We're bidding for a regional health service's next supply contract for arm prostheses. They buy by tender and score price, repairs and everyday usefulness. We need an adult myoelectric hand with four fingers and a thumb that the wearer can pinch, grip and carry with. Plan on 500 right hands a year and as many left. It has to look like a hand: at most 95 mm across the knuckles without the thumb, 225 mm from the socket's rim to the longest fingertip, and 530 g, because people take heavy hands off.

It should pick up and move 0.5 kg, pinch with 6 N at the index finger and close in 1.1 s. With the power off it must still carry 30 kg hooked on bent fingers. A straight finger has to take 32 N at the end of its pad and the thumb 40 N on its pad, and a knock on the back of a finger mustn't wreck the drive. The thumb must serve both a pinch and a flat key grip. The wearer sets the wrist with the other hand, at least 150 degrees each way, and it stays put. Expect rain and splashes, not immersion.

The socket gives 7.4 V from two lithium cells (6.5 to 8.4 V), 12 W in normal use and never over 6 A. The hand ends in the usual adult lamination collar, 47 mm across and 15 mm deep, held in the socket by four M4 screws, and must come off without disturbing it. Clinic technicians should be able to change a finger with hand tools. Works cost has to stay under 2,000 euros. We have our own assembly room and a small CNC shop, and regular suppliers for moulding, printing, castings, gears, sheet metal, springs, carbon laminating, heat treatment, plating and electronics.

## Design

**What the loads mean at a knuckle**

Thirty kilograms on four bent fingers is 75 N each. Across a proximal link, 29 mm from the knuckle, that is 2.2 N m, to be held without current. The push on a straight finger is worse: 32 N at 85 mm is 2.7 N m. Moving 0.5 kg asks much less, so holding and moving should be separate jobs.

**Where the motors go**

A 10 mm gear motor that is strong enough has a body 35 mm long. The short fingers have 34.5 mm between their joints, so it can't lie in them. The finger motors lie lengthwise in the palm instead, and the thumb is thick enough to hold its own.

A motor for each middle joint would add four at 15.4 g, or 62 g of a 530 g budget. I couple that joint to the knuckle with a crossed four-bar: a stainless link runs from a pin behind the knuckle to the palm side of the fingertip. The wearer gives up separate control of the two joints.

That leaves six motors: one per finger and two for the thumb. The cost target makes all six the same type, gives five of them the same screw and nut, and limits the proximal links to two lengths, 41 and 34.5 mm.

**Holding 30 kg with the power off**

A tendon on a 6.5 mm radius would carry 2,175 / 6.5 = 335 N and still need a lock and a return. A 4 x 0.7 mm lead screw locks itself, since its lead angle has a tangent of 0.06 against a friction near 0.15. Its nut pulls a 6.5 mm crank through a short link.

At 0.89 A the 21:1 gearbox gives about 68 mN m. The screw turns that into 160 N, of which about 132 N reaches the crank: 0.85 N m at mid stroke. The end of the index pad moves about 114 mm per radian there, so it pinches with 7.5 N. The nut travels 7.8 mm, and 720 rpm moves it 8.4 mm/s: 0.93 s to close.

When the finger is closed the crank's lever shrinks to 4.2 mm, so the hook load pulls the screw with 2,175 / 4.2 = 520 N. A thrust bearing rated at 800 N takes this, and the gearbox carries torque only.

**A straight finger and a knock**

Near straight, the middle joint turns 2.5 times as fast as the knuckle. A 32 N push on the middle finger then asks 32 x 194 mm = 6.2 N m of the drive, or 6,200 / 5.5 = 1,130 N on that 800 N bearing. So an open finger rests on stops: toes on the link meet a ledge of the base, and heels on the fingertip meet the link's end. The toes carry about 780 N on 4.5 mm2, or 173 MPa, which suits 7075 aluminium.

A knock from behind folds the finger. The drive link has a slot in which the crank pin can run 8.3 mm, and a sprung fork beside it holds the pin at the slot's end in normal use. I estimate that it lets go at 55 N, about 0.3 N m at the knuckle. The next grip snaps it back.

**A thumb that swings and bends**

A pinch and a key grip need the thumb in different planes, so it swings through 90 degrees and flexes through 55. Flexion uses the finger drive on an 8.5 mm crank. Forty newtons at 66.5 mm is 2.7 N m, at most 360 N on the screw.

Swing uses a steel worm and a 30-tooth bronze wheel, which also lock. About a third of the power gets through: 68 mN m x 30 x 0.32 = 0.65 N m. A locked thumb could break its teeth when it catches on a door, so the wheel drives through a 12 degree cone pressed by two disc springs. It slips near 1 N m, 16 N sideways at the pad, and a shim sets it. After a slip the motor's encoder no longer knows the angle, so the swing homes on its stop at each change of grip.

**The wrist and the lead through it**

The sleeve is the lamination collar with a 53 mm rim. Four radial M3 screws release the hand and leave the collar in the socket. Two nested wave washers load an acetal ring with 196 N for about 1 N m of friction. A pin in a groove ends the turn at 175 degrees each way. A 300 N pull exceeds the washers, but after 0.3 mm the wrist plate lands on the hub.

A bought coaxial connector with slip rings sits in the middle, so no cable twists. Each motor has a flat six-core lead to a keyed socket on the board. The thumb's lead passes close to the swing axis in a slack loop.

**Making a thousand a year**

Bases, links, bracket and frame are milled from 7075, with most inside corners 1.7 mm or more for a stout cutter. The coupling links bend round the middle joint's spring and are investment cast, then hardened. The fingers' flat drive links are laser cut. Pivots, bushes and lead screws are turned.

Covers are moulded in PC-ABS with mostly 1.5 mm walls, drafted and lapped 1.2 mm at their seams; milling such curved shells would cost far more each. Fingertips are glass-filled nylon with silicone pads moulded on. A chloroprene boot covers the thumb's two axes. Motors, bearings, dowels, cap screws and connectors are bought. Only the right hand is modelled; the left still has to be drawn.

**Assembly, and a finger changed in a clinic**

The wrist block takes the swing drive and thumb bracket, then the chassis. Each finger is built with its base and motor as a module and held by four M2 screws. Thumb, board, wrist and covers follow; the back shell is the last cover, hooked over a pin and held by two screws, and the wrist sleeve ends the job. Those two screws open the board and every plug on it. To change a finger, the technician also lifts the board.

**Check against the brief**

- Width: met, 86.4 of 95 mm. Length: met, 205 of 225 mm from the socket's rim.
- Mass: missed. I estimate 606 g with collar and receptacle, of which the collar's metal is about 26 g. The wrist and chassis are where I would look first. Without the collar, the aluminium of the wrist, its block and the chassis weighs about 158 g, and nearly half of that would have to go. Magnesium would save only a third, about 53 g, so a new shape has to be worked out for these parts that still carries the 30 kg and holds the bearings and threads. The hand must lose 76 g before release; the model still has that excess mass.
- Pinch: met by calculation from mid stroke on, 7.5 N; a nearly straight finger gives well under 6 N, and the buyer must be asked whether wide pinches count. Closing: met by calculation, 0.93 s at 7.4 V; at 6.5 V it comes to about 1.06 s, a thin margin that is to be tested. Both take the motor's free speed; its drop under load has to be worked out.
- Moving 0.5 kg: within peak torque only, so not shown until the motor's heating is worked out. On one finger it asks about 0.4 N m at mid stroke and 0.61 straight, against 0.33 rated and 0.85 and 0.71 peak.
- 30 kg hook: 520 N on an 800 N bearing; the whole path is to be tested.
- 32 N on a straight finger: met by calculation at the toes, but the nylon heels bear about 90 MPa where moist PA6-GF30 breaks near 110, so a larger face has to be worked out and tested wet; missed just off the stops, where the bearing reaches its rating at about 23 N. The controller must therefore park open fingers on the stops and hold no grip under 13 degrees.
- 40 N on the thumb: 360 N on its bearing; to be tested.
- Knocks: to be tested; the fork's prongs are highly stressed, at 1,210 MPa, and their fatigue life has to be worked out.
- Pinch and key grip: the two thumb axes allow both; how the pads meet is to be tested.
- Wrist: range met, 175 degrees against 150; its friction is to be tested.
- Supply: six bridges at 0.89 A draw 5.3 A, under 6 A. The 12 W is to be tested; grips held without current serve it, but three motors stalled at the limit take 3 x 0.89² x 6 ohm = 14 W, so the controller must stagger them.
- Collar and removal: met, 47 x 15 mm with four M4 threads; four M3 screws free the hand.
- Splashes: to be tested. The laps shed water, but the covers' seams aren't sealed and the finger joints are open. The board needs a coating and the seams seals, which the model lacks.
- Finger change with hand tools: met with hex keys, with the board lifted.
- Cost: not costed; parts and assembly must be priced against the 2,000 euros. The common motor, common screw drive and two link lengths serve it.

design.py (build123d, millimetres) builds the pieces and their assembly, and ends with product, the parts list, where each made piece names the folder of its shop programs. Its other words: bodies: what moves as one, the first standing still; joins: how the copies of a body hold; joints: a tree, each at 0 in the pose drawn; flexible: thin and springy; stops: copies that meet at the end of a range; loops: pins that close a linkage; couples: gears, screws, belts and cables; springs: their two ends; cables: drawn only; order: each copy with the way it comes from, and how far; show: about six seconds of the product at work; stands: false if it is held, hung or bolted down; mounted: what a wall, door or bench holds; slings: cloth or cord fast to two bodies; part_of: the larger machine; carries: the load of its use; yearly: how many are made in a year; spec: the ratings, loads, sizes and flows of such a product; drives: what moves each axis; tools: tool points with their payload. Part 1 of 3:

FILE: design.py
"""Bionic prosthetic hand, right: four coupled fingers, a thumb with two axes and a friction wrist."""
import functools
import math
from bisect import bisect
from itertools import accumulate

from build123d import *


# ---- Fingers. A finger's frame: origin on the knuckle axis, x along it, y toward the palm, z toward the tip.
# knuckle (x, y, z), fan angle, proximal link
FINGERS = {
    "index": ((-31.5, -6.5, 107.5), -2.5, "short"),
    "middle": ((-9.5, -8.5, 112), 0, "long"),
    "ring": ((11.5, -8.5, 111.5), 0, "long"),
    "little": ((32, -6.5, 106), 0, "short"),
}
PROXIMAL = {"long": 41, "short": 34.5}  # knuckle to middle joint
DISTAL = {"index": (50, 1.2), "middle": (52, 1), "ring": (42, 0.85), "little": (36.5, 0.85)}  # length, share of the middle one's curl
FINGER_RANGE, FOLD_STOP = 75, 76  # a folded finger lands with its heel on the base
LINK_W, LINK_EAR_R, LINK_FRONT, LINK_BACK_R, LINK_EDGE_R = 15, 5.4, 7.5, 4, 1
LINK_FLOOR, LINK_HEEL, LINK_BRIDGE, LINK_WINDOW, LINK_LIP = -4.3, 5.6, 8.6, 15, 2
LINK_SILL = LINK_WINDOW + 0.2  # the channel's floor ends square, clear of the cast coupling link
EAR_R, KNUCKLE_R, FORK_GAP, FORK_W, FORK_DEPTH, TONGUE_W = 5.1, 4.5, 9.6, 14, 7.2, 9.2
CHEEKS_W, CHEEK_GAP, HUB_R = 6.2, 3.3, 2.8
# An open finger stands on two stops, which keep a push on its pad off the drive and the coupling link. Under 32 N at the pad's end the toes
# of the link's cheeks bear on the base's ledge with 170 MPa, and the fingertip's heels on the link's lip with 90 MPa
TOE_BACK, TOE_T, TOE_ROOT, TOE_ROOM = -4.25, 0.8, -2.1, (8.2, -5, 1.2)  # the room: width, floor, corner radius
CUTTER_R = 1.7  # inside corners of the small milled pieces
LEAD_IN = 0.3  # chamfer of bores, seats and what goes into them
PAD_W, PAD_T, PAD_FROM, PAD_SHORT_OF, PAD_SLIT = 12.4, 1.2, 8.2, 12, (2.2, 7)
# z, half width, back, widest line, front, fullness of the back and of the front
FINGERTIP = [(-6, 7, -5.3, 0, 8.2, 3, 3), (14, 7, -5.2, 0, 8, 3, 2.6), (24, 6.9, -3.8, 1, 8, 2.8, 2.4),
             (34, 6.8, -0.8, 3.8, 11.2, 2.7, 2.3), (44, 6.8, 3.8, 8, 16, 2.7, 2.2), (52, 6.6, 8.4, 12, 19.6, 2.7, 2.2)]
TIP_DOME, NAIL_L, NAIL_R, TIP_SEAM, KEEL_W = 8, 10.5, 14, 0.4, 7
# A fin stands in each pad, and the silicone runs through its cross holes: 25 mm2 of it must tear before the pad lifts
FIN_T, FIN_H, FIN_SHORT_OF, KEY_D, KEY_H, KEY_FROM, KEYS = 2.4, 4.4, 5, 2, 1.9, 17.5, 4
ROOT_R, ROOT_SLOT_W, ROOT_SLOT_TOP, ROOT_FLOOR, PAD_NOTCH = 4.1, 4.8, 9.3, -3.9, (1.4, 6.4, 25)  # the notch over the eye: diameter, y, flare
SPRING_ROOM_W, SPRING_ROOM_TOP = 6.7, 4.4
NOTCHES = [(7, 9.2), (10.2, 12.9)]  # side notches of the distal piece, from and to
YOKE_PIN, EYE_PIN = (-6.3, 7.6), (5.5, 7)  # (y, z) of the coupling link's ends, from the knuckle and the middle joint
YOKE_W, YOKE_GAP, STEM_W, STEM_R, EYE_W, YOKE_EYE_R, EYE_R = 13.2, 10, 2, 1.1, 3.8, 2, 1.7
KINK_Y, KINK_R = 5.3, 1.5  # the stem is deepest where it bends round the middle joint
STEM_WINDOW, STEM_CHEEK = (4.3, 14.5, 21.8), 1.2  # the drive link of a folded finger reaches into the stem: width, from and to
STEM_BOW = {"long": [], "short": [(0, STEM_WINDOW[2])]}  # (y, z) where the short stem bows round the bridge of a closed finger's link
POST_W, POST_BACK, POST_FRONT = 7, -8.3, -4.3
CAP_AT, CAP_W, CAP_R, CAP_END_R, CAP_FOOT = (-6.4, 6.4), 9.4, 4.7, 3.6, 3.2
GUARD_PIN, GUARD_R, GUARD_W, GUARD_FOOT, GUARD_BACK = (9, -9.7), 1.9, 9.3, -13.2, 7.3
GUARD_TONGUE, LUG_R = (8.1, 9.1, -4.2), 2  # back, front and top of the tongue; the base's lugs round the pin
SMALL_PIN, EYE_BORE, DRIVE_PIN, YOKE_BORE, CAP_BORE, PIN_PLAY = 1.5, 1.6, 2, 2.1, 2.15, 0.03
PIN_SEAT = DRIVE_PIN - 0.01  # the dowels are pressed in
# Music wire, 7.2 N mm/rad: 14 N mm when straight, 2.7 times what the longest finger weighs, and 26 N mm or 1310 MPa when closed
SPRING_WIRE, SPRING_R, SPRING_TURNS, SPRING_PITCH, SPRING_SPLAY, SPRING_PRELOAD = 0.6, 3.25, 9, 0.61, 6, 112
SPRING_COIL = 360 * SPRING_TURNS - 2 * SPRING_SPLAY
ARBOR_D, ARBOR_BORE, ARBOR_L = 5.3, 3.1, 6

# ---- Pivots: a hardened sleeve and a screw in two greased flanged bushes, which bear 55 MPa under 32 N on an open finger
PIVOT_D, BUSH_BORE, BUSH_D, BUSH_L, BUSH_FLANGE, BUSH_FLANGE_T, BUSH_SINK = 3, 3.03, 5.02, 2.3, 8.1, 0.9, (6.6, 0.3)
PIVOT_SEAT, FLANGE_SINK_D = 5, BUSH_FLANGE + 0.4  # the bushes are pressed in
SIDE_PLAY = (FORK_W - TONGUE_W) / 2 - BUSH_L  # between a tongue and each bush
BUSH_FACE = BUSH_L + BUSH_FLANGE_T - BUSH_SINK[1]
HEAD_D, HEAD_T, HEAD_SLOT = 5.5, 1.5, 0.6
PIVOT_THREAD_L, SLEEVE_THREAD_L, PIVOT_RELIEF = 5, 5.6, (1.5, 1.3)
END_FLOAT = 0.2  # the screw tightens on the sleeve's end and leaves the bushes free
PIVOT_SPAN = TONGUE_W + 2 * (SIDE_PLAY + BUSH_FACE) + END_FLOAT

# ---- Lead screw drive, five alike; z runs down from the pivot, y from the screw's axis
CRANK = {"finger": (6.5, 25), "thumb": (8.5, 20)}  # radius, angle above y
SCREW_Y = {"finger": -0.5, "thumb": 2.5}
ROD_L = {"finger": 12.5, "thumb": 13.5}
ROD_T = {"finger": 1.21, "thumb": 3}
ROD_R, ROD_BORE, ROD_SLOT, ROD_YIELD = 2, 2.1, 2.2, 8.3  # the crank pin runs down the slot when a blow folds the finger
ROD_BOW = 0.7  # both ends of a finger's link are this much deeper than its sides, for the pins' pull bends them
# Beside the link a sprung fork holds the crank pin at the slot's end, so that the motor opens the finger and keeps it open. Its barbs let go
# at 55 N, which is 6 N end-on at the pointing index, with 1210 MPa in the prongs; the next grip pulls the pin back in with 36 N.
DETENT_T, DETENT_ROOT, DETENT_TIP = 1.9, (-9, 2.3), (1.55, 0.6)  # the root: z and radius; the tip: half width and z
DETENT_THROAT, DETENT_RAMP = 1.3, -3.6
# The nut is guided over 13 mm: its crown slides on the floor of the channel, and its tail under the chassis or the slide cover.
NUT_W, NUT_BACK, NUT_FRONT, NUT_PIN_Y, NUT_ABOVE, NUT_BELOW, NUT_PLAY, NUT_R = 7, -3, 7.4, 4.7, 2, 2.8, 0.05, 1.4
NUT_CROWN, NUT_BEVEL, NUT_STEP_Y, NUT_TAIL, NUT_TAIL_Y = 5.6, 3.3, 3.4, 7.4, 5.2
NUT_SLOT_FLOOR, NUT_SLOT_END = NUT_PIN_Y - DETENT_ROOT[1] - 0.1, -1.75 - ROD_BOW
NUT_STOP = (-2.7, -3.75, -2.3)  # the ledge that stops a finger's nut just past open: front, from and to
TAIL_WAY_END, TAIL_WAY_Y, LID_Y = -25.4, NUT_TAIL_Y - 0.1, NUT_FRONT + NUT_PLAY
SCREW_D, SCREW_LEAD, SCREW_TIP, THREAD_END, SCREW_WAY = 4, 0.7, -6, -20.7, 4.6
THRUST_TOP, THRUST_OD, THRUST_B, THRUST_WASHER_T, COUPLING_L, NOSE_L, NOSE_PITCH = -22, 9, 4, 1.2, 3.5, 4, 0.75
MOTOR_FACE = THRUST_TOP - THRUST_B - COUPLING_L
BASE_W, BASE_END, BASE_BACK, BASE_FACE, CHANNEL_END = 16.2, MOTOR_FACE - NOSE_L, -6.3, 6.8, -20.6
BASE_SCREW_X, BASE_SCREW_L, BASE_WAIST, BASE_RIDGE_W, FRAME_W, TAIL_W = 5.65, 14, -4.2, 8.4, 15.4, 13
# Two rows of screws hold a base down: 100 N on the back of a folded finger pulls each screw of the row by the motor with 125 N.
BASE_SCREWS = [(side * x, z) for x, z in ((BASE_SCREW_X, -17.2), (6.3, -27)) for side in (-1, 1)]
MOTOR_D, SHOULDER_D, SHOULDER_L, MOTOR_ROOM, GEARBOX_L, CAN_L, ENCODER_L = 10, 11.1, 1.5, 11.4, 12, 20, 3
SPACER_BORE, SPACER_LIP, END_PLAY = 7.4, 0.5, 0.15  # the lip keeps a push on the screw off the gearbox's shaft
JOURNAL_FIT = 0.006  # interference of the shafts in their bearings
TANG_D, TANG_T, TANG_SLOT, TANG_DEPTH = 3, 1.55, 2, 2.2  # the tang floats by more than the motor's thread can run out
LID_T, LID_FROM, LID_TO, LID_W, LID_TAIL_W, LID_R, LID_THREAD, SCREW_HOLE = 1.52, -8.4, -21.8, 16.4, 9.5, 1, 4.5, 2.2
LID_SCREWS = [(side * BASE_SCREW_X, z) for z in (-11, -18.6) for side in (-1, 1)]

# ---- Thumb. Its frame is like a finger's, with the origin on the flexion axis.
SWING_AT, SWING_ANGLE = (-22.5, 14.5), 60
SWING_RANGE = (-40, 50)  # on either stop the flexed thumb leaves room for the boot at the palm cover's edge
FLEX_R, FLEX_Z, THUMB_RISE, FLEX_RANGE = 25.5, 38.5, 46, (-8, 47)
THUMB = [(22, 10.6, -8.8, 2.5, 14.4, 2.5, 2.6), (40, 10.4, -8.6, 2.5, 14.2, 2.4, 2.5), (54, 10.2, -8.6, 2.5, 13.6, 2.4, 2.4),
         (61, 10.2, -8.2, 4, 16.4, 2.4, 2.4), (72, 10, -1.2, 9.2, 21.4, 2.5, 2.3), (84, 9.4, 7.4, 14.4, 24.4, 2.6, 2.2)]
THUMB_DOME, THUMB_WALL, CUFF_AT, THUMB_NAIL = 9, 1.4, 27, (15.6, 65.5, 5, 0.3)  # the nail: width, root, corner radius, depth
THUMB_FORK_DEPTH = 5  # under the nut; its round corners clear the bracket's hub
THUMB_PAD = [(22, 56), (11, 66.5, 3), (17.4, 81), (22, 88)]  # (y, z) of the pad's seat
TAIL_END, TAIL_TAPER, SHEATH_RIBS, SHEATH_RIB_T = 50, 1, (26.5, 48.5), 0.9  # the two shells slide onto the frame as one sheath
TAB_Z, TAB_W, TAB_T = 18, 6, 2  # the sheath's screw lies under the boot
# Worm drive of the swing
MODULE, WHEEL_TEETH, WHEEL_B, WORM_PD, WORM_L, WORM_Z, WORM_SPAN, BACKLASH = 0.6, 30, 5, 7.2, 7, 38, 11.6, 0.08
WORM_Y = SWING_AT[1] - (MODULE * WHEEL_TEETH + WORM_PD) / 2
WORM_LEAD, LEAD_ANGLE = math.pi * MODULE, math.degrees(math.atan(MODULE / WORM_PD))
# Slip clutch: two disc springs in series press the wheel onto a cone with 275 N. At a friction of 0.10 to 0.15 it slips at 0.8 to 1.2 N m, and the
# shim is chosen against a torque gauge for 1 N m. That is 16 N across the thumb's pad, 110 N on the worm's bearings and 105 MPa in the wheel's teeth.
# The swing homes on its stop at each change of grip
DISC_D, DISC_BORE, DISC_T, DISC_H, SHIM_BORE, SHIM_D, SHIM_T = 12.5, 6.2, 0.5, 0.61, 8, 14, 0.5  # a free disc is 0.85 high
CLUTCH_D, CLUTCH_SINK, CLUTCH_HEAD, CLUTCH_SLOT, CLUTCH_THREAD = 6, (SHIM_D + 0.2, 3), (13, 1.5), (1.6, 0.6), (5, 0.5, 5)
CONE_D, CONE_ANGLE, CONE_L, CONE_RIM, CONE_LUG_H = 12.8, 12, 1.7, 0.4, 1.5  # two lugs straddle the bracket
WHEEL_FOOT = WORM_Z - WHEEL_B / 2
BRACKET_FOOT, BRACKET_TOP, ARM_T, ARM_R, TOP_ARM_R = WHEEL_FOOT + WHEEL_B + CONE_RIM, 54, 3.4, 5.5, 8.7
SHIM_Z = WHEEL_FOOT + CLUTCH_SINK[1] - SHIM_T
CLUTCH_L = BRACKET_FOOT - SHIM_Z + 2 * DISC_H
SWING_STACK = BRACKET_TOP - BRACKET_FOOT + CLUTCH_L + CLUTCH_HEAD[1]
ARM_GAP, EAR_T = (FORK_GAP - TONGUE_W) / 2, (FORK_W - FORK_GAP) / 2
ARM_LOW, ARM_HIGH = BRACKET_TOP - SWING_STACK - ARM_GAP, BRACKET_TOP + ARM_GAP
SWING_SPAN = PIVOT_SPAN - TONGUE_W + SWING_STACK
SWING_STOP_R, SWING_STOP_DEPTH = 6.4, 3.5
# Boot: the opening in the palm (x, z, half width, half height), then its folds (reach, z, half width, half height, tilt)
BOOT_OPENING, BOOT_FULLNESS = (-19, 47, 18, 22), 2.2
BOOT_FOLDS = [(7.5, 43, 15.6, 20.1, 0), (12, 42.3, 14.6, 18.6, 2), (16.5, 42, 14.2, 18.2, 5), (21, 42.4, 13.9, 18, 8), (25.5, 43.6, 13.8, 17.8, 12)]
BOOT_ELBOW, BOOT_RIB, BOOT_WALL, CUFF_STRETCH = (33.5, 51, 12.8, 14.6, 30), 3, 1.2, 0.55
# A square bead inside the cuff is stretched 5% into a groove of the sheath, and hooks 1.1 mm deep behind the collar at its mouth
CUFF_GROOVE_FROM, CUFF_GROOVE, CUFF_COLLAR = 23.8, 0.5, 0.6
BOOT_LIP, CUFF_BEAD = (1.6, 0.5), (1.8, 0.5)  # the lip on the cover: across and along the hand; the bead round the cuff: width and height
BOOT_FLANGE, BOOT_FLANGE_SHIFT = (2.6, 2.6), (1.4, 1.1)  # under the cover

# ---- Palm: z, thumb side, little side, back, front, fullness of the back and of the front
PALM = [(22.5, -25.5, 25.5, -25.4, 25.4, 1.95, 2.1), (27, -32.5, 30, -25.5, 25, 2.1, 2.2), (33, -37.5, 34.5, -25.6, 23.5, 2.4, 2.4),
        (45, -40.6, 39.6, -25.8, 19, 2.9, 2.9), (60, -41.6, 41.8, -26, 13.5, 3.1, 3.3), (78, -42.4, 43.2, -25.4, 9.5, 3.2, 3.6),
        (92, -42.6, 43.6, -23.8, 8.2, 3.3, 3.6), (100, -42.7, 43.5, -21.2, 6.8, 3.3, 3.6), (105, -42.9, 43.5, -17.6, 4, 3.3, 3.6),
        (109, -42.9, 43.4, -13.5, 0.5, 3.3, 3.6), (122, -42, 42.5, -11.5, 0, 3.3, 3.6)]
SEAM_Y, PALM_TOP, WALL, SEAM_GAP, DRAFT, END_DRAFT, TOP_LEAN = -3, 108.3, 1.5, 0.2, 1.5, 0.6, 3
# The covers meet in half laps, and a bulkhead of the back shell roofs the board and the motors between the knuckle bases
LAP_LIP, LAP_TONGUE, LAP_H, LAP_FROM, LAP_TO, BULKHEAD_T, BULKHEAD_FRONT = 0.9, (1, 1.9), 1.2, 24, 98, 1.4, 2.2
BULKHEAD = [(-45, 94), (-23, 95), (-18.6, 99), (-2, 99), (4, 98.5), (20.6, 98.5), (23.6, 93), (46, 93)]
HUMP_W, HUMP_CROWN, HUMP_DEPTH, HUMP_HALF, NOTCH_R = 9.7, -13.2, 9, 8.4, 1.6
HUMP_EDGE = [(-16, -8), (-6.2, -8), (-7.2, 8.2, 1), (-16, 1.6)]  # side outline (y, z) from the knuckle
CREASE = (2, 44.6, 26, 0.11, 14, 1.4)  # the U on the back: middle, bottom, half width, flare, corner radius, height
BUTTON_Z, BUTTON_W, BUTTON_H, BUTTON_R, BUTTON_BAR = 36, 25.5, 15.5, 7, (11, 2.4, 0.7)
WAVE = [(-50, -7), (-32, -4.6), (-18, -1.4), (-4, 0), (12, -2), (27, -6.8), (38, -8.2), (50, -8.4)]  # run of the grip ribs
COVER_SEAM, RIBS, RIB_W, RIB_H, RIB_R, RIB_ENDS = 95.4, (87.5, 80.5, 73.5), 4.2, 0.8, 1.6, (-38, 37)
PANEL = [(4, 68.5, 1), (4, 56, 1), (21, 49.5, 20), (33, 49, 1.5), (35.5, 61, 1), (25, 62.5, 20)]
SCALLOP_W, SCALLOP_DEPTH, SCALLOP_R, SCALLOP_BEVEL = 16.6, 12.8, 3, 1.2
PRONG_WALL, PRONG_SPAN, BUTTON_GAP = 2.4, (-28, 29), 0.3
BACK_SCREWS = [(-11, 26), (11, 26)]
HOOK_AT, HOOK_W, HOOK_T, HOOK_BORE, HOOK_PIN_DEPTH = (1, -0.6), 4.4, 1.5, 2.1, 4.8  # the back shell's eye drops over a pin in the chassis
PALM_SCREWS, HEEL_SCREW = [(-20.2, 90), (21.8, 86.4), (31, 56)], (2.5, 26)
COVER_SCREW_L, SINK_D, BOSS_D = 5, 4.2, 6.4

# ---- Chassis, wrist block and board
CHASSIS_BACK, CHASSIS_FRONT, CHASSIS_FOOT, SEAT_TOP = -3.7, 2.8, 45, -13.8
CHASSIS_TOP, TAIL_GROOVE_W = FINGERS["ring"][0][2] + SEAT_TOP, 7.4
CHASSIS_BEVEL = 0.6  # room for the palm cover's shoulders
CHASSIS_SCREWS = [(-7, 54), (2, 54), (11, 54)]
CHASSIS_WINDOWS = [(-14, 59, -2, 73), (4, 59, 16, 73), (-13.5, 77.5, -5.5, 84.5), (7.5, 77.5, 15.5, 84.5), (-18.5, 48, -11.5, 55), (15.5, 48, 21.5, 55)]
BLOCK_LEFT, BLOCK_RIGHT, BLOCK_BACK, BLOCK_FRONT, FOOT_TOP, FOOT_BACK, FOOT_FRONT, SPINE_FRONT = -17.5, 16, -4.9, 9.4, 29.5, -17.5, 20, 7.6
BLOCK_NOSE, WRIST_THREAD = SWING_AT[0] - WORM_SPAN / 2 - THRUST_B - 1, 8.5
NOSE_STEP, MOTOR_STEP = (5, 33.7), (-22, -1.7, 42.4)  # room for the boot's flange (y, z) and for the index finger's motor (x, y, z)
LEAD_WAY_R, LEAD_WAY_Y, LEAD_WAY_TOP = 3.3, -12.5, FOOT_TOP + 2  # the supply lead's plug passes it edgewise
WHEEL_WINDOWS = [(9.4, 50, SPINE_FRONT), (7.8, BRACKET_FOOT + 1, WORM_Y + 2)]  # half width, top, floor
WORM_BORES = {"room for the motor": (MOTOR_ROOM, BASE_END), "motor thread": (9.2, MOTOR_FACE + 2.2),
              "bearing seats": (THRUST_OD, THRUST_TOP + WORM_SPAN + THRUST_B), "room for the inner ring": (7, THRUST_TOP + WORM_SPAN + THRUST_B + 1.5)}
BOARD_T, BOARD_HOLE, STANDOFF_L, STANDOFFS = 1.6, 2.7, 12, [(-18.8, 71), (20.8, 71), (0, 48.5)]
BOARD_Y = CHASSIS_BACK - STANDOFF_L
BOARD = [(-5.6, 31, 1), (5.6, 31, 1), (5.6, 48, 1), (28, 48, 2), (28, 90, 2), (-27, 90, 2), (-27, 48, 2), (-5.6, 48, 1)]
# socket: (x, z, the way its mouth faces in degrees from -z toward +x)
SOCKETS = {"index": (-21.3, 51.6, 0), "middle": (-10.9, 51.6, 0), "ring": (11.5, 51.6, 0), "little": (22.2, 51.6, 0),
           "thumb": (-23.4, 60.6, -90), "swing": (24.4, 60.6, 90)}
SUPPLY_SOCKET, SWITCH_H, LEAD_D = (24, 81.5, 90), 4.3, 1.2

# ---- Wrist
SLEEVE_D, SLEEVE_H, SOCKET_D = 53, 20, 47
# The sleeve's foot is the 47 x 15 mm lamination collar of an adult wrist: the socket is laminated into its grooves and screwed to it
# by four M4. The hand comes off at the sleeve's four radial screws
COLLAR_H, COLLAR_BORE, COLLAR_TOP, COLLAR_THREAD, COLLAR_THREAD_Z = 15, 39, 2.5, 4, -7.5
COLLAR_GROOVE_D, COLLAR_GROOVES = 44, [(-13.5, -11), (-4, -1.5)]
RADIAL_Z, RADIAL_SINK, RADIAL_SINK_D, RADIAL_THREAD = 11, 2.1, 6, 6
RING_D, RING_Z, RING_TOP = 50, 20.3, PALM[0][0]
HUB_Z, HUB_TOP, HUB_BORE, SPIGOT_D, FRICTION_D = 6.9, 19.3, 29, 26, 37
HUB_D, HUB_WAIST = SOCKET_D - 0.06, (35, 13.8, 16.8)
PLATE_D, PLATE_Z, PLATE_T, WAVE_H, WAVE_T, WAVE_SEAT = 37.5, 4.1, 2.5, 1.98, 0.46, 35
PILOT_D, PILOT_H, WRIST_BORE, PLUG_D, PLUG_PITCH = 13, 1.5, 11, 8, 0.75
# The plug turns in a receptacle, which a pilot centres in the collar's floor and two screws keep from turning
COLLAR_FLOOR, RECEPTACLE_D, RECEPTACLE_TOP, RECEPTACLE_FLANGE_T = 2.5 - COLLAR_H, 11, 2.5, 2.5
RECEPTACLE_SCREWS, PLUG_PIN_D, PLUG_TIP, SLIP_RING_PITCH = [(-8.5, 0), (8.5, 0)], 5, -9.5, 3
WRIST_SCREWS = [(x, y) for x in (-6.4, 6.4) for y in (-6.4, 6.4)]
RING_HOLE_D, RING_HOLE_R = 5, 9.4  # four holes lighten the spigot
WRIST_RANGE, STOP_R, STOP_GROOVE, STOP_DEPTH = 175, 20.7, 2.4, 1.8

X, Y, Z = Vector(1, 0, 0), Vector(0, 1, 0), Vector(0, 0, 1)
CUT, KEEP = Mode.SUBTRACT, Mode.INTERSECT


# ---- Sketches and features
def polar(r, degrees):
    return r * math.cos(math.radians(degrees)), r * math.sin(math.radians(degrees))


def closed(corners):
    """A face from corners that are each a point, or the three points of an arc, with lines between them."""
    edges = []
    for corner, following in zip(corners, corners[1:] + corners[:1]):
        if len(corner) == 3:
            edges.append(Edge.make_three_point_arc(*corner))
        if (following[0] - corner[-1]).length > 1e-6:
            edges.append(Edge.make_line(corner[-1], following[0]))
    face = Face(Wire(edges))
    return face if face.normal_at().Z > 0 else -face


def outline(points):
    """A sketch through corners (u, v) or (u, v, fillet radius)."""
    corners = []
    for before, point, after in zip(points[-1:] + points[:-1], points, points[1:] + points[:1]):
        p = Vector(*point[:2])
        if len(point) == 2:
            corners.append([p])
            continue
        a, b = (Vector(*before[:2]) - p).normalized(), (Vector(*after[:2]) - p).normalized()
        half, r = math.acos(a.dot(b)) / 2, point[2]
        corners.append([p + a * (r / math.tan(half)), p + (a + b).normalized() * (r / math.sin(half) - r), p + b * (r / math.tan(half))])
    return closed(corners)


def lobes(circles):
    """A sketch that runs anticlockwise round circles (u, v, r): r is 0 at a sharp corner and negative in a hollow."""
    normals, corners = [], []
    for (u, v, r), (u2, v2, r2) in zip(circles, circles[1:] + circles[:1]):
        normals.append(math.degrees(math.atan2(v2 - v, u2 - u) - math.acos((r - r2) / math.hypot(u2 - u, v2 - v))))
    for (u, v, r), a, b in zip(circles, normals[-1:] + normals[:-1], normals):
        turn = (b - a) % 360 - 360 * (r < 0)
        corners.append([Vector(u, v) + Vector(*polar(r, a + turn * k / 2)) for k in range(3 if r else 1)])
    return closed(corners)


def oblong(u0, v0, u1, v1, r=None):
    return outline([(*p, r) if r else p for p in ((u0, v0), (u1, v0), (u1, v1), (u0, v1))])


def disc(u, v, d):
    return Face(Wire.make_circle(d / 2, Plane((u, v, 0))))


def across(sketch, x0, x1=None):
    """A (y, z) sketch extruded from x0 to x1, or x0 wide about the middle."""
    x0, x1 = (-x0 / 2, x0 / 2) if x1 is None else (x0, x1)
    return Solid.extrude(Plane.YZ.offset(x0) * sketch, X * (x1 - x0))


def deep(sketch, y0, y1, taper=0):
    """An (x, z) sketch extruded from y0 to y1, narrowing by taper degrees."""
    face = Plane.XZ.offset(-y0) * sketch
    return Solid.extrude_taper(face if y1 < y0 else -face, Y * (y1 - y0), taper) if taper else Solid.extrude(face, Y * (y1 - y0))


def upright(sketch, z0, z1):
    return Solid.extrude(Plane.XY.offset(z0) * sketch, Z * (z1 - z0))


def rod(at, along, d, length, draft=0):
    """A cylinder, or with draft a cone that widens on its way."""
    plane = Plane(at, z_dir=along)
    return Solid.make_cone(d / 2, d / 2 + length * math.tan(math.radians(draft)), length, plane) if draft else Solid.make_cylinder(d / 2, length, plane)


def hole(at, along, d, depth, draft=0):
    add(rod(at, along, d, depth, draft), mode=CUT)


def lead_in(at, along, d):
    add(Solid.make_cone(d / 2 + LEAD_IN, d / 2 - 0.1, LEAD_IN + 0.1, Plane(at, z_dir=along)), mode=CUT)


def cross_bore(at, d, width, mouths=(-1, 1)):
    """A bore along x at (y, z), with lead-ins in faces that lie width apart."""
    hole((-20, *at), X, d, 40)
    for side in mouths:
        lead_in((side * width / 2, *at), X * -side, d)


def dowel_bore(at, width):
    cross_bore(at, PIN_SEAT, width, [1])


def dowel_hole(at, along, depth):
    """A blind reamed seat with its drilled run-out."""
    hole(at, along, DRIVE_PIN - 0.1, depth + 0.5)
    hole(at, along, PIN_SEAT, depth)
    lead_in(at, along, PIN_SEAT)


TAP_DRILL = {2: 1.6, 2.5: 2.05, 3: 2.5, 4: 3.3, 5: 4.5, 8: 7.2, 10: 9.2}
TAP_RUNOUT = 1.2


def tapped(at, along, d, depth):
    """A blind tapped hole with its drilled run-out."""
    hole(at, along, TAP_DRILL[d], depth + TAP_RUNOUT)
    hole(at, along, d, depth)


def turned(profile):
    """Revolves a profile of (diameter, z) about z."""
    revolve(Plane.XZ * outline([(d / 2, z) for d, z in profile]), Axis.Z)


def tube(bore, d, z0, z1, edge=0.0):
    """The profile of a ring or pin with its outer edges broken."""
    outside = [(d - 2 * edge, z0), (d, z0 + edge), (d, z1 - edge), (d - 2 * edge, z1)] if edge else [(d, z0), (d, z1)]
    return [(bore, z0), *outside, (bore, z1)]


# ---- Places
def finger_place(name):
    knuckle, fan = FINGERS[name][:2]
    return Pos(*knuckle) * Rot(0, fan, 0)


SWING = Pos(*SWING_AT, 0) * Rot(0, 0, 90 - SWING_ANGLE)  # y points out along the bracket
THUMB_PLACE = SWING * Pos(0, FLEX_R, FLEX_Z) * Rot(THUMB_RISE - 90, 0, 0) * Rot(0, 0, 180)
THUMB_DRIVE = THUMB_PLACE * Rot(0, 180, 0)


def point(place, x=0, y=0, z=0):
    return (place * Pos(x, y, z)).position


def way(place, x=0, y=0, z=0):
    return point(place, x, y, z) - place.position


# ---- Sculpted bodies
def between(rows, z):
    """The row at z, on curves that pass through the given rows and never overshoot them."""
    rates = [[(v - u) / (b[0] - a[0]) for u, v in zip(a, b)] for a, b in zip(rows, rows[1:])]
    slopes = [rates[0], *([2 * p * q / (p + q) if p * q > 0 else 0 for p, q in zip(a, b)] for a, b in zip(rates, rates[1:])), rates[-1]]
    k = min(max(bisect([r[0] for r in rows], z) - 1, 0), len(rows) - 2)
    h = rows[k + 1][0] - rows[k][0]
    t = (z - rows[k][0]) / h
    return [(1 + 2 * t) * (1 - t) ** 2 * a + t * (1 - t) ** 2 * h * p + t * t * (3 - 2 * t) * b + t * t * (t - 1) * h * q
            for a, b, p, q in zip(rows[k], rows[k + 1], slopes[k], slopes[k + 1])]


def crown(f, n):
    """Height of a unit arch of fullness n at f, from -1 to 1."""
    return max(1 - abs(f) ** n, 0) ** (1 / n)


@functools.cache
def stations(count, height, n):
    """Places from -1 to 1 at even steps along an arch."""
    fine = [-math.cos(k * math.pi / 2000) for k in range(2001)]
    run = [0, *accumulate(math.hypot(b - a, height * (crown(b, n) - crown(a, n))) for a, b in zip(fine, fine[1:]))]
    spots = [(bisect(run, s := run[-1] * k / count) - 1, s) for k in range(1, count)]
    return [-1, *(fine[i] + (fine[i + 1] - fine[i]) * (s - run[i]) / (run[i + 1] - run[i]) for i, s in spots), 1]


def blend(a, b, r):
    """The larger of a and b, with the corner between them rounded."""
    return max(a, b) + max(r - abs(a - b), 0) ** 2 / (4 * r)


def spline(points, periodic=False):
    return Edge.make_spline(points, periodic=periodic, parameters=list(range(len(points) + periodic)))


def enclosed(faces):
    solid = Solid(Shell(faces))
    return solid if solid.volume > 0 else Solid.cast(solid.wrapped.Complemented())


def digit(rows, dome, wall=0.0):
    """A fingertip or thumb along z, closed by a dome; with wall, the room inside it."""
    start, neck, wires = rows[0][0] - bool(wall), rows[-1][0] - dome, []
    count = round((neck - start) / 2.4)
    levels = [(start + (neck - start) * k / count, 1) for k in range(count)]
    levels += [(neck + polar(dome - wall, a)[1], polar(1, a)[0]) for a in range(0, 85, 14)]
    for z, f in levels:
        row, ahead = between(rows, z), between(rows, z + 0.1)
        half, mid, edges = (row[1] - wall) * f, row[3], []
        for k, n, side in ((2, row[5], -1), (4, row[6], 1)):
            high = (abs(row[k] - mid) - wall * math.hypot(1, (ahead[k] - row[k]) / 0.1)) * f
            lean = high * math.tan(math.radians(2 * DRAFT))
            edges.append(spline([Vector(side * s * (half - lean * crown(s, n)), mid + side * high * crown(s, n), z) for s in stations(12, 1, 2.5)]))
        wires.append(Wire(edges))
    return Solid.make_loft(wires)


def crease(x, z, wall):
    """Height of the U-shaped crease on the back, which fades toward the knuckles and is softer inside the shell."""
    middle, bottom, half, flare, r, high = CREASE
    u, v = abs(x - middle) - (half + flare * (z - bottom) - r), bottom + r - z
    outside = math.hypot(max(u, 0), max(v, 0)) + min(max(u, v), 0) - r
    fade = min(max((98 - z) / 35, 0), 1)
    return high * fade * math.exp(-blend(outside / (2.2 + wall / 2), -outside / 14, 0.5 + wall / 3))


def humps(x, z, x0, x1, wall):
    """Depth of the four knuckle humps behind the seam; the outer two run out to the sides of the hand."""
    depths = []
    for name, ((cx, cy, _), *_) in FINGERS.items():
        full = SEAM_Y - cy - HUMP_CROWN - wall
        if name == "index" and x < cx or name == "little" and x > cx:
            depths.append(full * crown((x - cx) / ((x0 if x < cx else x1) - cx), 2.3))
        else:
            f = abs(x - cx) / (HUMP_W - wall)
            depths.append(full - (HUMP_DEPTH - wall) * (1 - crown(min(f, 0.9), 2.2) + 2.2 * max(f - 0.9, 0)))
    return max(depths) * (1 - (max(102 - z, 0) / 38) ** 2)


def palm_point(side, f, z, wall=0.0):
    """The point of the back (side -1) or palm (1) at height z, f from -1 at the thumb's side to 1; wall below the skin."""
    row, ahead = between(PALM, z), between(PALM, z + 0.1)
    x0, x1, back, front = (row[k] + sign * wall * math.hypot(1, (ahead[k] - row[k]) / 0.1) for k, sign in ((1, 1), (2, -1), (3, 1), (4, -1)))
    rise = crown(f, row[5] if side < 0 else row[6] if f > 0 else min(row[6], 1.4 + 0.42 * row[6]))  # the palm is leaner by the thumb
    x, depth = (x0 + x1) / 2 + f * (x1 - x0) / 2, (SEAM_Y - back if side < 0 else front - SEAM_Y) * rise
    x -= f * depth * math.tan(math.radians(DRAFT))
    if side < 0 and rise:
        depth += crease(x, z, wall) * rise ** 2
        depth = blend(depth, humps(x, z, x0, x1, wall), 3.6 * rise ** 2)
    return Vector(x, SEAM_Y + side * depth, z)


def skin_y(side, x, z, wall=0.0):
    low, high = -1, 1
    for _ in range(30):
        f = (low + high) / 2
        low, high = (f, high) if palm_point(side, f, z, wall).X < x else (low, f)
    return palm_point(side, f, z, wall).Y


@functools.cache
def palm_body(side, wall=0.0):
    """The back or front half of the palm, to a little past the seam; with wall, the room inside it, open at both ends."""
    past = 0.3 * wall
    z0, z1 = RING_TOP - past, (PALM[-1][0] if side < 0 else PALM_TOP) + past
    count, spots = (40 if wall else 66, stations(64 if wall else 80, 0.5, 3)) if side < 0 else (34, stations(36, 0.45, 3))
    grid = [[palm_point(side, f, z0 + (z1 - z0) * k / count, wall) - Y * (side * (0.3 + past) * (abs(f) == 1)) for f in spots] for k in range(count + 1)]
    skin = Shell.make_loft([Wire([spline(row)]) for row in grid]).face()
    wrist, *rims, top = skin.edges().sort_by(Axis.Z)
    chords = [Edge.make_line(arch @ 0, arch @ 1) for arch in (wrist, top)]
    return enclosed([skin, Face(Wire([wrist, chords[0]])), Face(Wire([top, chords[1]])), Face(Wire(rims + chords))])


def wave_band(z0, z1, x0=WAVE[0][0], x1=WAVE[-1][0]):
    """A band (x, z) that follows the run of the grip ribs."""
    xs = [x0 + (x1 - x0) * k / 10 for k in range(11)]
    low, high = ([Vector(x, z + between(WAVE, x)[1]) for x in xs] for z in (z0, z1))
    return Face(Wire([spline(low), Edge.make_line(low[-1], high[-1]), spline(high[::-1]), Edge.make_line(high[0], low[0])]))


def oval(a, b, n=BOOT_FULLNESS):
    return [(c * a * (r := (abs(c) ** n + abs(s) ** n) ** (-1 / n)), s * b * r) for c, s in (polar(1, 15 * k + 7) for k in range(24))]


def boot_root(grow, wall, lift):
    """A line round the opening in the palm: grow outside it, and lift above the skin or the wall's inside."""
    x, z, a, b = BOOT_OPENING
    return Wire([spline([Vector(x + u, skin_y(1, x + u, z + v, wall) + lift, z + v) for u, v in oval(a + grow, b + grow)], True)])


def boot_rim(grow, wall, proud, shift=(0, 0)):
    """The edge of the boot's lip or flange, which stands square off the skin or the wall's inside."""
    points = []
    for u, v in oval(BOOT_OPENING[2] + grow[0], BOOT_OPENING[3] + grow[1]):
        x, z = BOOT_OPENING[0] + shift[0] + u, BOOT_OPENING[1] + shift[1] + v
        here, beside, above = (Vector(x + dx, skin_y(1, x + dx, z + dz, wall), z + dz) for dx, dz in ((0, 0), (0.1, 0), (0, 0.1)))
        points.append(here + (above - here).cross(beside - here).normalized() * proud)
    return Wire([spline(points, True)])


def boot_ring(reach, z, a, b, tilt, grow=0.0):
    place = SWING * Pos(0, reach, z) * Rot(tilt, 0, 0)
    return Wire([spline([point(place, u, 0, v) for u, v in oval(a + grow, b + grow)], True)])


def cuff_ring(z, grow):
    _, half, back, mid, front, *n = between(THUMB, z)
    rim = [(u, v * (grow + (front - mid if v > 0 else mid - back))) for u, v in oval(1, 1, sum(n) / 2)]
    return Wire([spline([point(THUMB_PLACE, -u * (half + grow - abs(v) * math.tan(math.radians(2 * DRAFT))), mid + v, z) for u, v in rim], True)])


def boot_strips(inset):
    """The sections of the boot's skin, or inset below it, in smooth runs from the mound over the four ribs to the cuff."""
    land, runs = 0.06 + 0.11 * inset, [[boot_root(-inset, 0, 0.4) if inset else boot_rim(BOOT_LIP, 0, 0.5), boot_ring(*BOOT_FOLDS[0], -1.3 * inset)]]
    for a, b in zip(BOOT_FOLDS, BOOT_FOLDS[1:]):
        rib = [boot_ring(*(u + (v - u) * (land + (1 - 2 * land) * t) for u, v in zip(a, b)), (BOOT_RIB - 0.2 * inset) * 4 * t * (1 - t) - 1.3 * inset)
               for t in (k / 8 for k in range(9))]
        runs += [[runs[-1][-1], rib[0]], *(rib[k:k + 3] for k in range(0, 8, 2))]
    (width, height), hook, grip = CUFF_BEAD, CUFF_GROOVE_FROM + 0.1, -CUFF_GROOVE - CUFF_STRETCH
    if inset:
        rings = [cuff_ring(hook, CUFF_COLLAR / 2), cuff_ring(hook, grip), cuff_ring(CUFF_AT, grip)]
        bead = [rings[:2], rings[1:]]
    else:
        bead = [[cuff_ring(CUFF_AT - width, BOOT_WALL), cuff_ring(CUFF_AT - width / 2, BOOT_WALL + height), cuff_ring(CUFF_AT, BOOT_WALL - CUFF_STRETCH)]]
    sleeve = [boot_ring(*BOOT_FOLDS[-1], -1.3 * inset), boot_ring(*BOOT_ELBOW, -inset), bead[0][0]]
    return runs + [[runs[-1][-1], sleeve[0]], sleeve, *bead]


def skinned(runs, caps=()):
    """The solid that runs of sections enclose."""
    return enclosed([face for run in runs for face in Shell.make_loft(run, len(run) == 2).faces()] + [Face(cap) for cap in caps])


def tip_rows(name):
    """The middle fingertip's rows, shortened and curled more or less beyond the root."""
    (length, curl), root = DISTAL[name], FINGERTIP[1]
    stretch = (length - root[0]) / (FINGERTIP[-1][0] - root[0])
    return FINGERTIP[:2] + [(root[0] + (r[0] - root[0]) * stretch, r[1], *(y - (r[3] - root[3]) * (1 - curl) for y in r[2:5]), *r[5:]) for r in FINGERTIP[2:]]


# ---- The lead screw drive
def crank_pin(kind):
    return polar(*CRANK[kind])


def nut_pin(kind):
    (y, z), at = crank_pin(kind), SCREW_Y[kind] + NUT_PIN_Y
    return at, z - math.sqrt(ROD_L[kind] ** 2 - (y - at) ** 2)


def channel_floor(kind):
    return SCREW_Y[kind] + NUT_BACK - NUT_PLAY


def fork(floor, z0, z1=20):
    add(deep(oblong(-FORK_GAP / 2, z0, FORK_GAP / 2, z1, CUTTER_R), floor, 20), mode=CUT)


def drive_seats(kind):
    """Cuts the nut's channel, the bushes' and the thrust bearing's seats and the motor's thread."""
    y, half = SCREW_Y[kind], NUT_W / 2 + NUT_PLAY
    add(deep(oblong(-half, CHANNEL_END, half, 3 - FORK_DEPTH, CUTTER_R), channel_floor(kind), 20), mode=CUT)
    add(deep(oblong(-half, TAIL_WAY_END, half, -FORK_DEPTH, CUTTER_R), y + TAIL_WAY_Y, 20), mode=CUT)
    cross_bore((0, 0), PIVOT_SEAT, FORK_W)
    hole((0, y, BASE_END), Z, SCREW_WAY, CHANNEL_END + 1 - BASE_END)
    hole((0, y, BASE_END), Z, THRUST_OD, THRUST_TOP - BASE_END)
    tapped((0, y, BASE_END), Z, MOTOR_D, NOSE_L + 1)


def narrowed(sketch, width):
    """Takes both sides down to width inside a (y, z) sketch."""
    add([across(sketch, side * width / 2, side * 20) for side in (-1, 1)], mode=CUT)


def fold_stop(y):
    """Where the point y of the proximal link's heel lands when the finger is folded."""
    c, s = polar(1, FOLD_STOP)
    return y * c + LINK_HEEL * s, LINK_HEEL * c - y * s


def make_knuckle_base():
    y, (lug_y, lug_z), (ledge, stop, ledge_top) = SCREW_Y["finger"], GUARD_PIN, NUT_STOP
    back, waist, face, r, (room, room_floor, room_r) = y + BASE_BACK, y + BASE_WAIST, y + BASE_FACE, CUTTER_R, TOE_ROOM
    lug = [(face, lug_z - 2.3, r), (lug_y + LUG_R, lug_z - 2.1, LUG_R), (lug_y + LUG_R, lug_z + 2, LUG_R), (*fold_stop(9), r)]
    with BuildPart() as base:
        add(across(outline([(back, BASE_END), (face, BASE_END), *lug, fold_stop(4), (0, 0), (POST_FRONT, 0), (POST_FRONT, CAP_FOOT), (POST_BACK, CAP_FOOT),
                            (POST_BACK, -4), (waist, -10, r), (waist, -19.5, r), (back, -21.5)]), BASE_W))
        add(across(lobes([(0, 0, KNUCKLE_R), (0, -7, 0), (*fold_stop(4), 0)]), BASE_W))
        add(across(lobes([(0, 0, KNUCKLE_R), (POST_FRONT, CAP_FOOT, 0)]), BASE_W))
        add(across(lobes([(*YOKE_PIN, POST_FRONT - YOKE_PIN[0]), (POST_BACK, 0, 0), (POST_FRONT, 0, 0)]), POST_W))
        narrowed(oblong(-20, SEAT_TOP, 20, 20), FORK_W)
        narrowed(oblong(-20, SEAT_TOP, -EAR_R - 0.4, 20), FORK_GAP)
        narrowed(oblong(-20, BASE_END, waist, SEAT_TOP), BASE_RIDGE_W)  # seats of the screws' heads
        narrowed(oblong(-20, BASE_END, 20, MOTOR_FACE), TAIL_W)
        add(across(oblong(face, -20, 20, 0), FORK_GAP), mode=CUT)  # room for the guard
        fork(ledge, -FORK_DEPTH)
        fork(channel_floor("finger"), -FORK_DEPTH, stop)
        fork(POST_FRONT, ledge_top)
        add(deep(oblong(-room / 2, ledge_top, room / 2, CAP_FOOT - 0.4, room_r), room_floor, POST_FRONT), mode=CUT)  # room for the link's toes
        drive_seats("finger")
        dowel_bore(YOKE_PIN, POST_W)
        dowel_bore(GUARD_PIN, FORK_W)
        for x, z in BASE_SCREWS:
            hole((x, face, z), -Y, SCREW_HOLE, 20)
    return base.part


def frame_front(z):
    """The thumb frame's front, which falls from the slide cover's seat to the end of its tail."""
    return SCREW_Y["thumb"] + LID_Y - (LID_Y - BASE_FACE) * max(z - SHEATH_RIBS[0], 0) / (TAIL_END - SHEATH_RIBS[0])


def make_thumb_frame():
    face, rib = frame_front(0), SHEATH_RIBS[0]
    with BuildPart() as frame:
        add(across(lobes([(0, 0, EAR_R), (-EAR_R, -rib, 0), (TAIL_TAPER - EAR_R, -TAIL_END, 0),
                          (frame_front(TAIL_END), -TAIL_END, 0), (face, -rib, 0), (face, -FORK_DEPTH - 1, 0)]), FRAME_W))
        narrowed(oblong(-20, LID_FROM, 20, 20), FORK_W)
        narrowed(oblong(-20, -60, 20, LID_TO), TAIL_W)
        hole((0, SCREW_Y["thumb"], BASE_END), -Z, MOTOR_ROOM, TAIL_END)
        lead_in((0, SCREW_Y["thumb"], -TAIL_END), Z, MOTOR_ROOM)
        fork(channel_floor("thumb"), -FORK_DEPTH)
        fork(-10, -THUMB_FORK_DEPTH)
        drive_seats("thumb")
        for x, z in LID_SCREWS:
            tapped((x, face, z), -Y, 2, LID_THREAD)
        hole((0, 0, -TAB_Z), -Y, 2, 10)
    return frame.part


def make_slide_cover():
    half = [(LID_TAIL_W / 2, TAIL_WAY_END, LID_R), (LID_TAIL_W / 2, LID_TO, LID_R), (LID_W / 2, LID_TO, LID_R), (LID_W / 2, LID_FROM, LID_R)]
    with BuildPart() as cover:
        extrude(outline(half + [(-x, z, r) for x, z, r in half[::-1]]), LID_T)
        with Locations(*LID_SCREWS):
            Hole(SCREW_HOLE / 2)
    return cover.part


def nut_outline(below):
    return oblong(-NUT_W / 2, -below, NUT_W / 2, NUT_CROWN, NUT_R)


def make_drive_nut():
    """Origin on the screw's axis, level with the pin."""
    top = [(10, NUT_ABOVE), (NUT_STEP_Y, NUT_ABOVE), (NUT_STEP_Y, NUT_CROWN - NUT_BEVEL), (NUT_STEP_Y - NUT_BEVEL - 1, NUT_CROWN + 1), (10, NUT_CROWN + 1)]
    with BuildPart() as nut:
        add(deep(nut_outline(NUT_BELOW), NUT_BACK, NUT_TAIL_Y))
        chamfer(nut.faces().sort_by(Axis.Y)[0].edges(), LEAD_IN)
        add(deep(nut_outline(NUT_TAIL), NUT_TAIL_Y, NUT_FRONT))
        add(across(outline(top), 10), mode=CUT)  # room for the crank of a folded finger
        add(deep(lobes([(0, NUT_SLOT_END, CHEEK_GAP / 2), (0, 10, CHEEK_GAP / 2)]), NUT_SLOT_FLOOR, 10), mode=CUT)
        hole((0, 0, -10), Z, SCREW_D, 20)
        dowel_bore((NUT_PIN_Y, 0), NUT_W)
    return nut.part


def make_drive_link():
    """Origin on the crank pin, which is pulled by the end of the slot; the eye sits on the nut's pin."""
    length = ROD_L["finger"]
    with BuildPart() as link:
        with BuildSketch(Plane.YZ):
            SlotCenterPoint((0, -length / 2), (0, ROD_BOW), 2 * ROD_R)
            SlotCenterPoint((0, -ROD_YIELD / 2), (0, 0), ROD_SLOT, mode=CUT)
            with Locations((0, -length)):
                Circle(ROD_BORE / 2, mode=CUT)
        extrude(amount=ROD_T["finger"] / 2, both=True)
    return link.part

def make_detent_fork():
    """Origin on the crank pin, which sits on the barbs of two prongs; the eye shares the nut's pin with the link."""
    length, (half, top), slot, throat = ROD_L["finger"], DETENT_TIP, ROD_BORE / 2, DETENT_THROAT / 2
    barb = -math.sqrt(slot ** 2 - throat ** 2)
    with BuildPart() as detent:
        with BuildSketch(Plane.YZ):
            add(lobes([(0, -length, ROD_R), (0, *DETENT_ROOT), (half, barb, 0), (half, top, 0), (-half, top, 0), (-half, barb, 0), (0, *DETENT_ROOT)]))
            add(lobes([(0, -ROD_YIELD, slot), (slot, DETENT_RAMP, 0), (throat, barb, 0), (-throat, barb, 0), (-slot, DETENT_RAMP, 0)]), mode=CUT)
            SlotCenterPoint((0, top), (0, 0), ROD_BORE, mode=CUT)
            with Locations((0, -length)):
                Circle(slot, mode=CUT)
        extrude(amount=DETENT_T / 2, both=True)
    return detent.part


def make_thumb_drive_link():
    """Two plain eyes: the thumb is driven both ways and stands firm against the fingers."""
    length = ROD_L["thumb"]
    with BuildPart() as link:
        with BuildSketch(Plane.YZ):
            SlotCenterPoint((0, -length / 2), (0, 0), 2 * ROD_R)
            with Locations((0, 0), (0, -length)):
                Circle((DRIVE_PIN + PIN_PLAY) / 2, mode=CUT)
        extrude(amount=ROD_T["thumb"] / 2, both=True)
    return link.part


SHAFT_END = MOTOR_FACE + SPACER_LIP + END_PLAY


def tang_slot():
    add(across(oblong(-TANG_SLOT / 2, SHAFT_END - 1, TANG_SLOT / 2, SHAFT_END + TANG_DEPTH), 10), mode=CUT)


SCREW_HEAD_D, SCREW_NECK_D, JOURNAL_D = 6.8, 3.1, SCREW_D + JOURNAL_FIT
LEAD_SCREW = [(0, SCREW_TIP), (3, SCREW_TIP), (SCREW_D, SCREW_TIP - 0.5), (SCREW_D, THREAD_END), (SCREW_NECK_D, THREAD_END), (SCREW_NECK_D, THRUST_TOP),
              (JOURNAL_D, THRUST_TOP), (JOURNAL_D, THRUST_TOP - THRUST_B), (SCREW_HEAD_D, THRUST_TOP - THRUST_B), (SCREW_HEAD_D, SHAFT_END), (0, SHAFT_END)]


def make_lead_screw():
    with BuildPart() as screw:
        turned(LEAD_SCREW)
        tang_slot()
    return screw.part


SPACER_L = COUPLING_L - END_PLAY
SPACER = tube(TANG_D + 0.6, THRUST_OD - 0.08, MOTOR_FACE, MOTOR_FACE + SPACER_L, LEAD_IN)


def make_bearing_spacer():
    with BuildPart() as spacer:
        turned(SPACER)
        hole((0, 0, MOTOR_FACE + SPACER_LIP), Z, SPACER_BORE, SPACER_L)
    return spacer.part


# ---- Pivots: origin under the head, the shank points to -z
PIVOT_HEAD = [(HEAD_D, 0), (HEAD_D, HEAD_T - 0.3), (HEAD_D - 0.6, HEAD_T), (0, HEAD_T)]
PIVOT_SCREW = [(0, -PIVOT_THREAD_L), (1.4, -PIVOT_THREAD_L), (2, 0.3 - PIVOT_THREAD_L), (2, -PIVOT_RELIEF[1]),
               (PIVOT_RELIEF[0], -PIVOT_RELIEF[1]), (PIVOT_RELIEF[0], 0), *PIVOT_HEAD]


def slotted(profile):
    turned(profile)
    add(across(oblong(-HEAD_SLOT / 2, HEAD_T / 2, HEAD_SLOT / 2, 2 * HEAD_T), 2 * HEAD_D), mode=CUT)


def sleeve_profile(length):
    d = PIVOT_D - 0.01
    return [(0, -length), (d - 0.4, -length), (d, 0.3 - length), (d, 0), *PIVOT_HEAD]


def pivot_sleeve(length):
    with BuildPart() as sleeve:
        slotted(sleeve_profile(length))
        tapped((0, 0, -length), Z, 2, SLEEVE_THREAD_L)
    return sleeve.part


def make_pivot_sleeve():
    return pivot_sleeve(PIVOT_SPAN)


def make_swing_shaft():
    return pivot_sleeve(SWING_SPAN)


def make_pivot_screw():
    with BuildPart() as screw:
        slotted(PIVOT_SCREW)
    return screw.part


BUSH_TOP = BUSH_L + BUSH_FLANGE_T
PIVOT_BUSH = [(BUSH_BORE, 0), (BUSH_D - 2 * LEAD_IN, 0), (BUSH_D, LEAD_IN), (BUSH_D, BUSH_L), (BUSH_FLANGE, BUSH_L), (BUSH_FLANGE, BUSH_TOP),
              (BUSH_SINK[0], BUSH_TOP), (BUSH_SINK[0], BUSH_FACE), (BUSH_BORE, BUSH_FACE)]


def make_pivot_bush():
    """Origin on the end that faces the tongue."""
    with BuildPart() as bush:
        turned(PIVOT_BUSH)
    return bush.part


# ---- Fingers
def link_side(length):
    """Side outline of a proximal link, run on past its heel."""
    r = 6
    return lobes([(0, length, LINK_EAR_R), (0, -10, LINK_EAR_R), (LINK_FRONT - r, -10, r), (LINK_FRONT - r, length - PAD_SHORT_OF, r)])


def proximal_link(size):
    length, back, window, ledge = PROXIMAL[size], -LINK_EAR_R, 0.3, NUT_STOP[2]
    with BuildPart() as link:
        add(across(link_side(length), LINK_W))
        fillet(link.faces().filter_by(Axis.X).edges(), LINK_EDGE_R)
        add(upright(oblong(-LINK_W / 2, back, LINK_W / 2, 20, LINK_BACK_R), LINK_HEEL, 60), mode=KEEP)
        add(across(outline([(window, 0), (window, 10.5, 3), (back - 1, LINK_WINDOW + 0.9), (back - 1, 0)]), 20), mode=CUT)  # window for the yoke
        add(across(lobes([(0, 0, HUB_R), (*crank_pin("finger"), 2.1), (LINK_FRONT, LINK_HEEL, 0), (6.4, LINK_HEEL + 1, 0), (window, LINK_HEEL + 1, 0),
                          (window - CUTTER_R, LINK_HEEL - 0.6, -CUTTER_R)]), CHEEKS_W))
        add(across(lobes([(0, 0, HUB_R), (TOE_BACK, ledge + TOE_T, 0), (TOE_BACK, ledge, 0), (TOE_ROOT, ledge - CUTTER_R, -CUTTER_R)]), CHEEKS_W))
        add(rod((-TONGUE_W / 2, 0, 0), X, 2 * HUB_R, TONGUE_W))
        half = FORK_GAP / 2
        add(deep(oblong(-half, LINK_BRIDGE, half, 60, CUTTER_R), LINK_FLOOR, 20), mode=CUT)
        add(deep(oblong(-half, length - LINK_LIP, half, 60, CUTTER_R), -20, 20), mode=CUT)
        add(deep(oblong(-half, LINK_BRIDGE, half, LINK_SILL, CUTTER_R), -20, 20), mode=CUT)
        add(deep(oblong(-CHEEK_GAP / 2, -10, CHEEK_GAP / 2, LINK_BRIDGE + 1), LINK_FLOOR, 20), mode=CUT)
        narrowed(disc(0, length, FLANGE_SINK_D), FORK_W)
        cross_bore((0, 0), PIVOT_D, TONGUE_W)
        cross_bore((0, length), PIVOT_SEAT, FORK_W)
        dowel_bore(crank_pin("finger"), CHEEKS_W)
    return link.part


def make_long_finger_link():
    return proximal_link("long")


def make_short_finger_link():
    return proximal_link("short")


def link_pad(size):
    top, (slit, reach) = PROXIMAL[size] - PAD_SHORT_OF, PAD_SLIT
    with BuildPart() as pad:
        add(deep(outline([(-PAD_W / 2, PAD_FROM, 3), (PAD_W / 2, PAD_FROM, 3), (PAD_W / 2, top, 0.8), (-PAD_W / 2, top, 0.8)]), LINK_FRONT, LINK_FRONT + PAD_T))
        fillet(pad.faces().sort_by(Axis.Y)[-1].edges(), 0.7)
        add(deep(oblong(-FORK_GAP / 2, LINK_BRIDGE, FORK_GAP / 2, top - 1, CUTTER_R), LINK_FRONT - 0.7, LINK_FRONT))  # plug in the channel
        add(deep(lobes([(0, top - reach + slit / 2, slit / 2), (0, top + 1, slit / 2)]), 0, 20), mode=CUT)
    return pad.part


def make_long_link_pad():
    return link_pad("long")


def make_short_link_pad():
    return link_pad("short")


def coupler_line(size):
    """Middle line (y, z) of the coupling link: it bends round the middle joint's spring."""
    length = PROXIMAL[size]
    return [YOKE_PIN, (-2.6, LINK_WINDOW), *STEM_BOW[size], (KINK_Y, length - 1), (EYE_PIN[0], length + EYE_PIN[1])]


def coupler_casting(size):
    line, z = coupler_line(size), YOKE_PIN[1]
    eye, (width, low, high) = line[-1][1], STEM_WINDOW
    waist, stem = width / 2 + STEM_CHEEK, [(*at, KINK_R if at == line[-2] else STEM_R) for at in line]
    half = [(2, z + 4.5, 3), (YOKE_GAP / 2, z + 2.9, 1), (YOKE_GAP / 2, z - 3), (YOKE_W / 2, z - 3), (YOKE_W / 2, z + 3, 2), (waist, z + 5.9, 1), (waist, high + 0.4, 2),
            (STEM_W / 2, high + 3, 2), (STEM_W / 2, eye - 3.4, 1), (EYE_W / 2, eye - 2, 0.5), (EYE_W / 2, eye + 3)]
    with BuildPart() as link:
        with BuildSketch(Plane.YZ):
            add([lobes([a, b]) for a, b in zip(stem, stem[1:])])
            add([disc(*line[0], 2 * YOKE_EYE_R), disc(*line[-1], 2 * EYE_R)])
        extrude(amount=YOKE_W, both=True)
        add(deep(outline(half + [(-p[0], *p[1:]) for p in half[::-1]]), -20, 20), mode=KEEP)
        add(deep(oblong(-width / 2, low, width / 2, high, 0.6), -20, 20), mode=CUT)
    return link.part


def coupling_link(size):
    with BuildPart() as link:
        add(coupler_casting(size))
        hole((-10, *YOKE_PIN), X, YOKE_BORE, 20)
        hole((-10, *coupler_line(size)[-1]), X, EYE_BORE, 20)
    return link.part


def make_long_coupling_link():
    return coupling_link("long")


def make_short_coupling_link():
    return coupling_link("short")


def make_knuckle_cap():
    (y, z), half = CAP_AT, CAP_W / 2
    with BuildPart() as cap:
        with BuildSketch(Plane((0, y, z))):
            add(closed([[Vector(half, 0)], [Vector(half, CAP_END_R), Vector(0, CAP_R), Vector(-half, CAP_END_R)], [Vector(-half, 0)]]))
        revolve(axis=Axis((0, y, z), X))
        add(across(outline([(-20, CAP_FOOT + 0.25), (y, CAP_FOOT), (POST_FRONT, CAP_FOOT + 0.04), (POST_FRONT, 20), (-20, 20)]), 20), mode=KEEP)
        add(cap_pocket(), mode=CUT)
        hole((-10, *YOKE_PIN), X, CAP_BORE, 20)
    return cap.part


def cap_pocket():
    half = POST_W / 2 + 0.12
    return deep(oblong(-half, CAP_FOOT - 2, half, YOKE_PIN[1] + 2.15), POST_FRONT + 0.1, POST_BACK - 0.05, 0.7)


def make_knuckle_guard():
    (y, z), (back, front, top) = GUARD_PIN, GUARD_TONGUE
    with BuildPart() as guard:
        add(across(disc(y, z, 2 * GUARD_R), GUARD_W))
        add(across(oblong(0, GUARD_FOOT, GUARD_BACK, top), GUARD_W), mode=CUT)  # room for the detent fork
        add(across(oblong(GUARD_BACK, GUARD_FOOT, y + 0.2, z), GUARD_W))  # apron
        for side in (-1, 1):  # feet on the base keep it from turning
            add(across(oblong(SCREW_Y["finger"] + BASE_FACE + 0.05, GUARD_FOOT, y, z + 1.4), side * TAIL_GROOVE_W / 2, side * GUARD_W / 2))
        add(deep(oblong(-1, z, 1, top, 0.4), back, front))  # tongue over the drive link
        hole((-10, y, z), X, CAP_BORE, 20)
    return guard.part


def row_line(rows, column, offset, z0, z1):
    """Points (y, z) along one column of a digit's rows."""
    return [Vector(between(rows, z)[column] + offset, z) for z in (z0 + (z1 - z0) * k / 16 for k in range(17))]


def before(line, first=()):
    """All that lies on the palm side of a line (y, z)."""
    corners = [line[-1], Vector(60, line[-1].Y), *(Vector(*p) for p in first or [(60, line[0].Y)]), line[0]]
    return Face(Wire([spline(line), *(Edge.make_line(a, b) for a, b in zip(corners, corners[1:]))]))


def wedge(width, y0, y1):
    """The corners (x, y) of an outline, width across at y0, that narrows by the draft toward y1."""
    less = abs(y1 - y0) * math.tan(math.radians(1))
    return [(width / 2, y0), (width / 2 - less, y1), (less - width / 2, y1), (-width / 2, y0)]
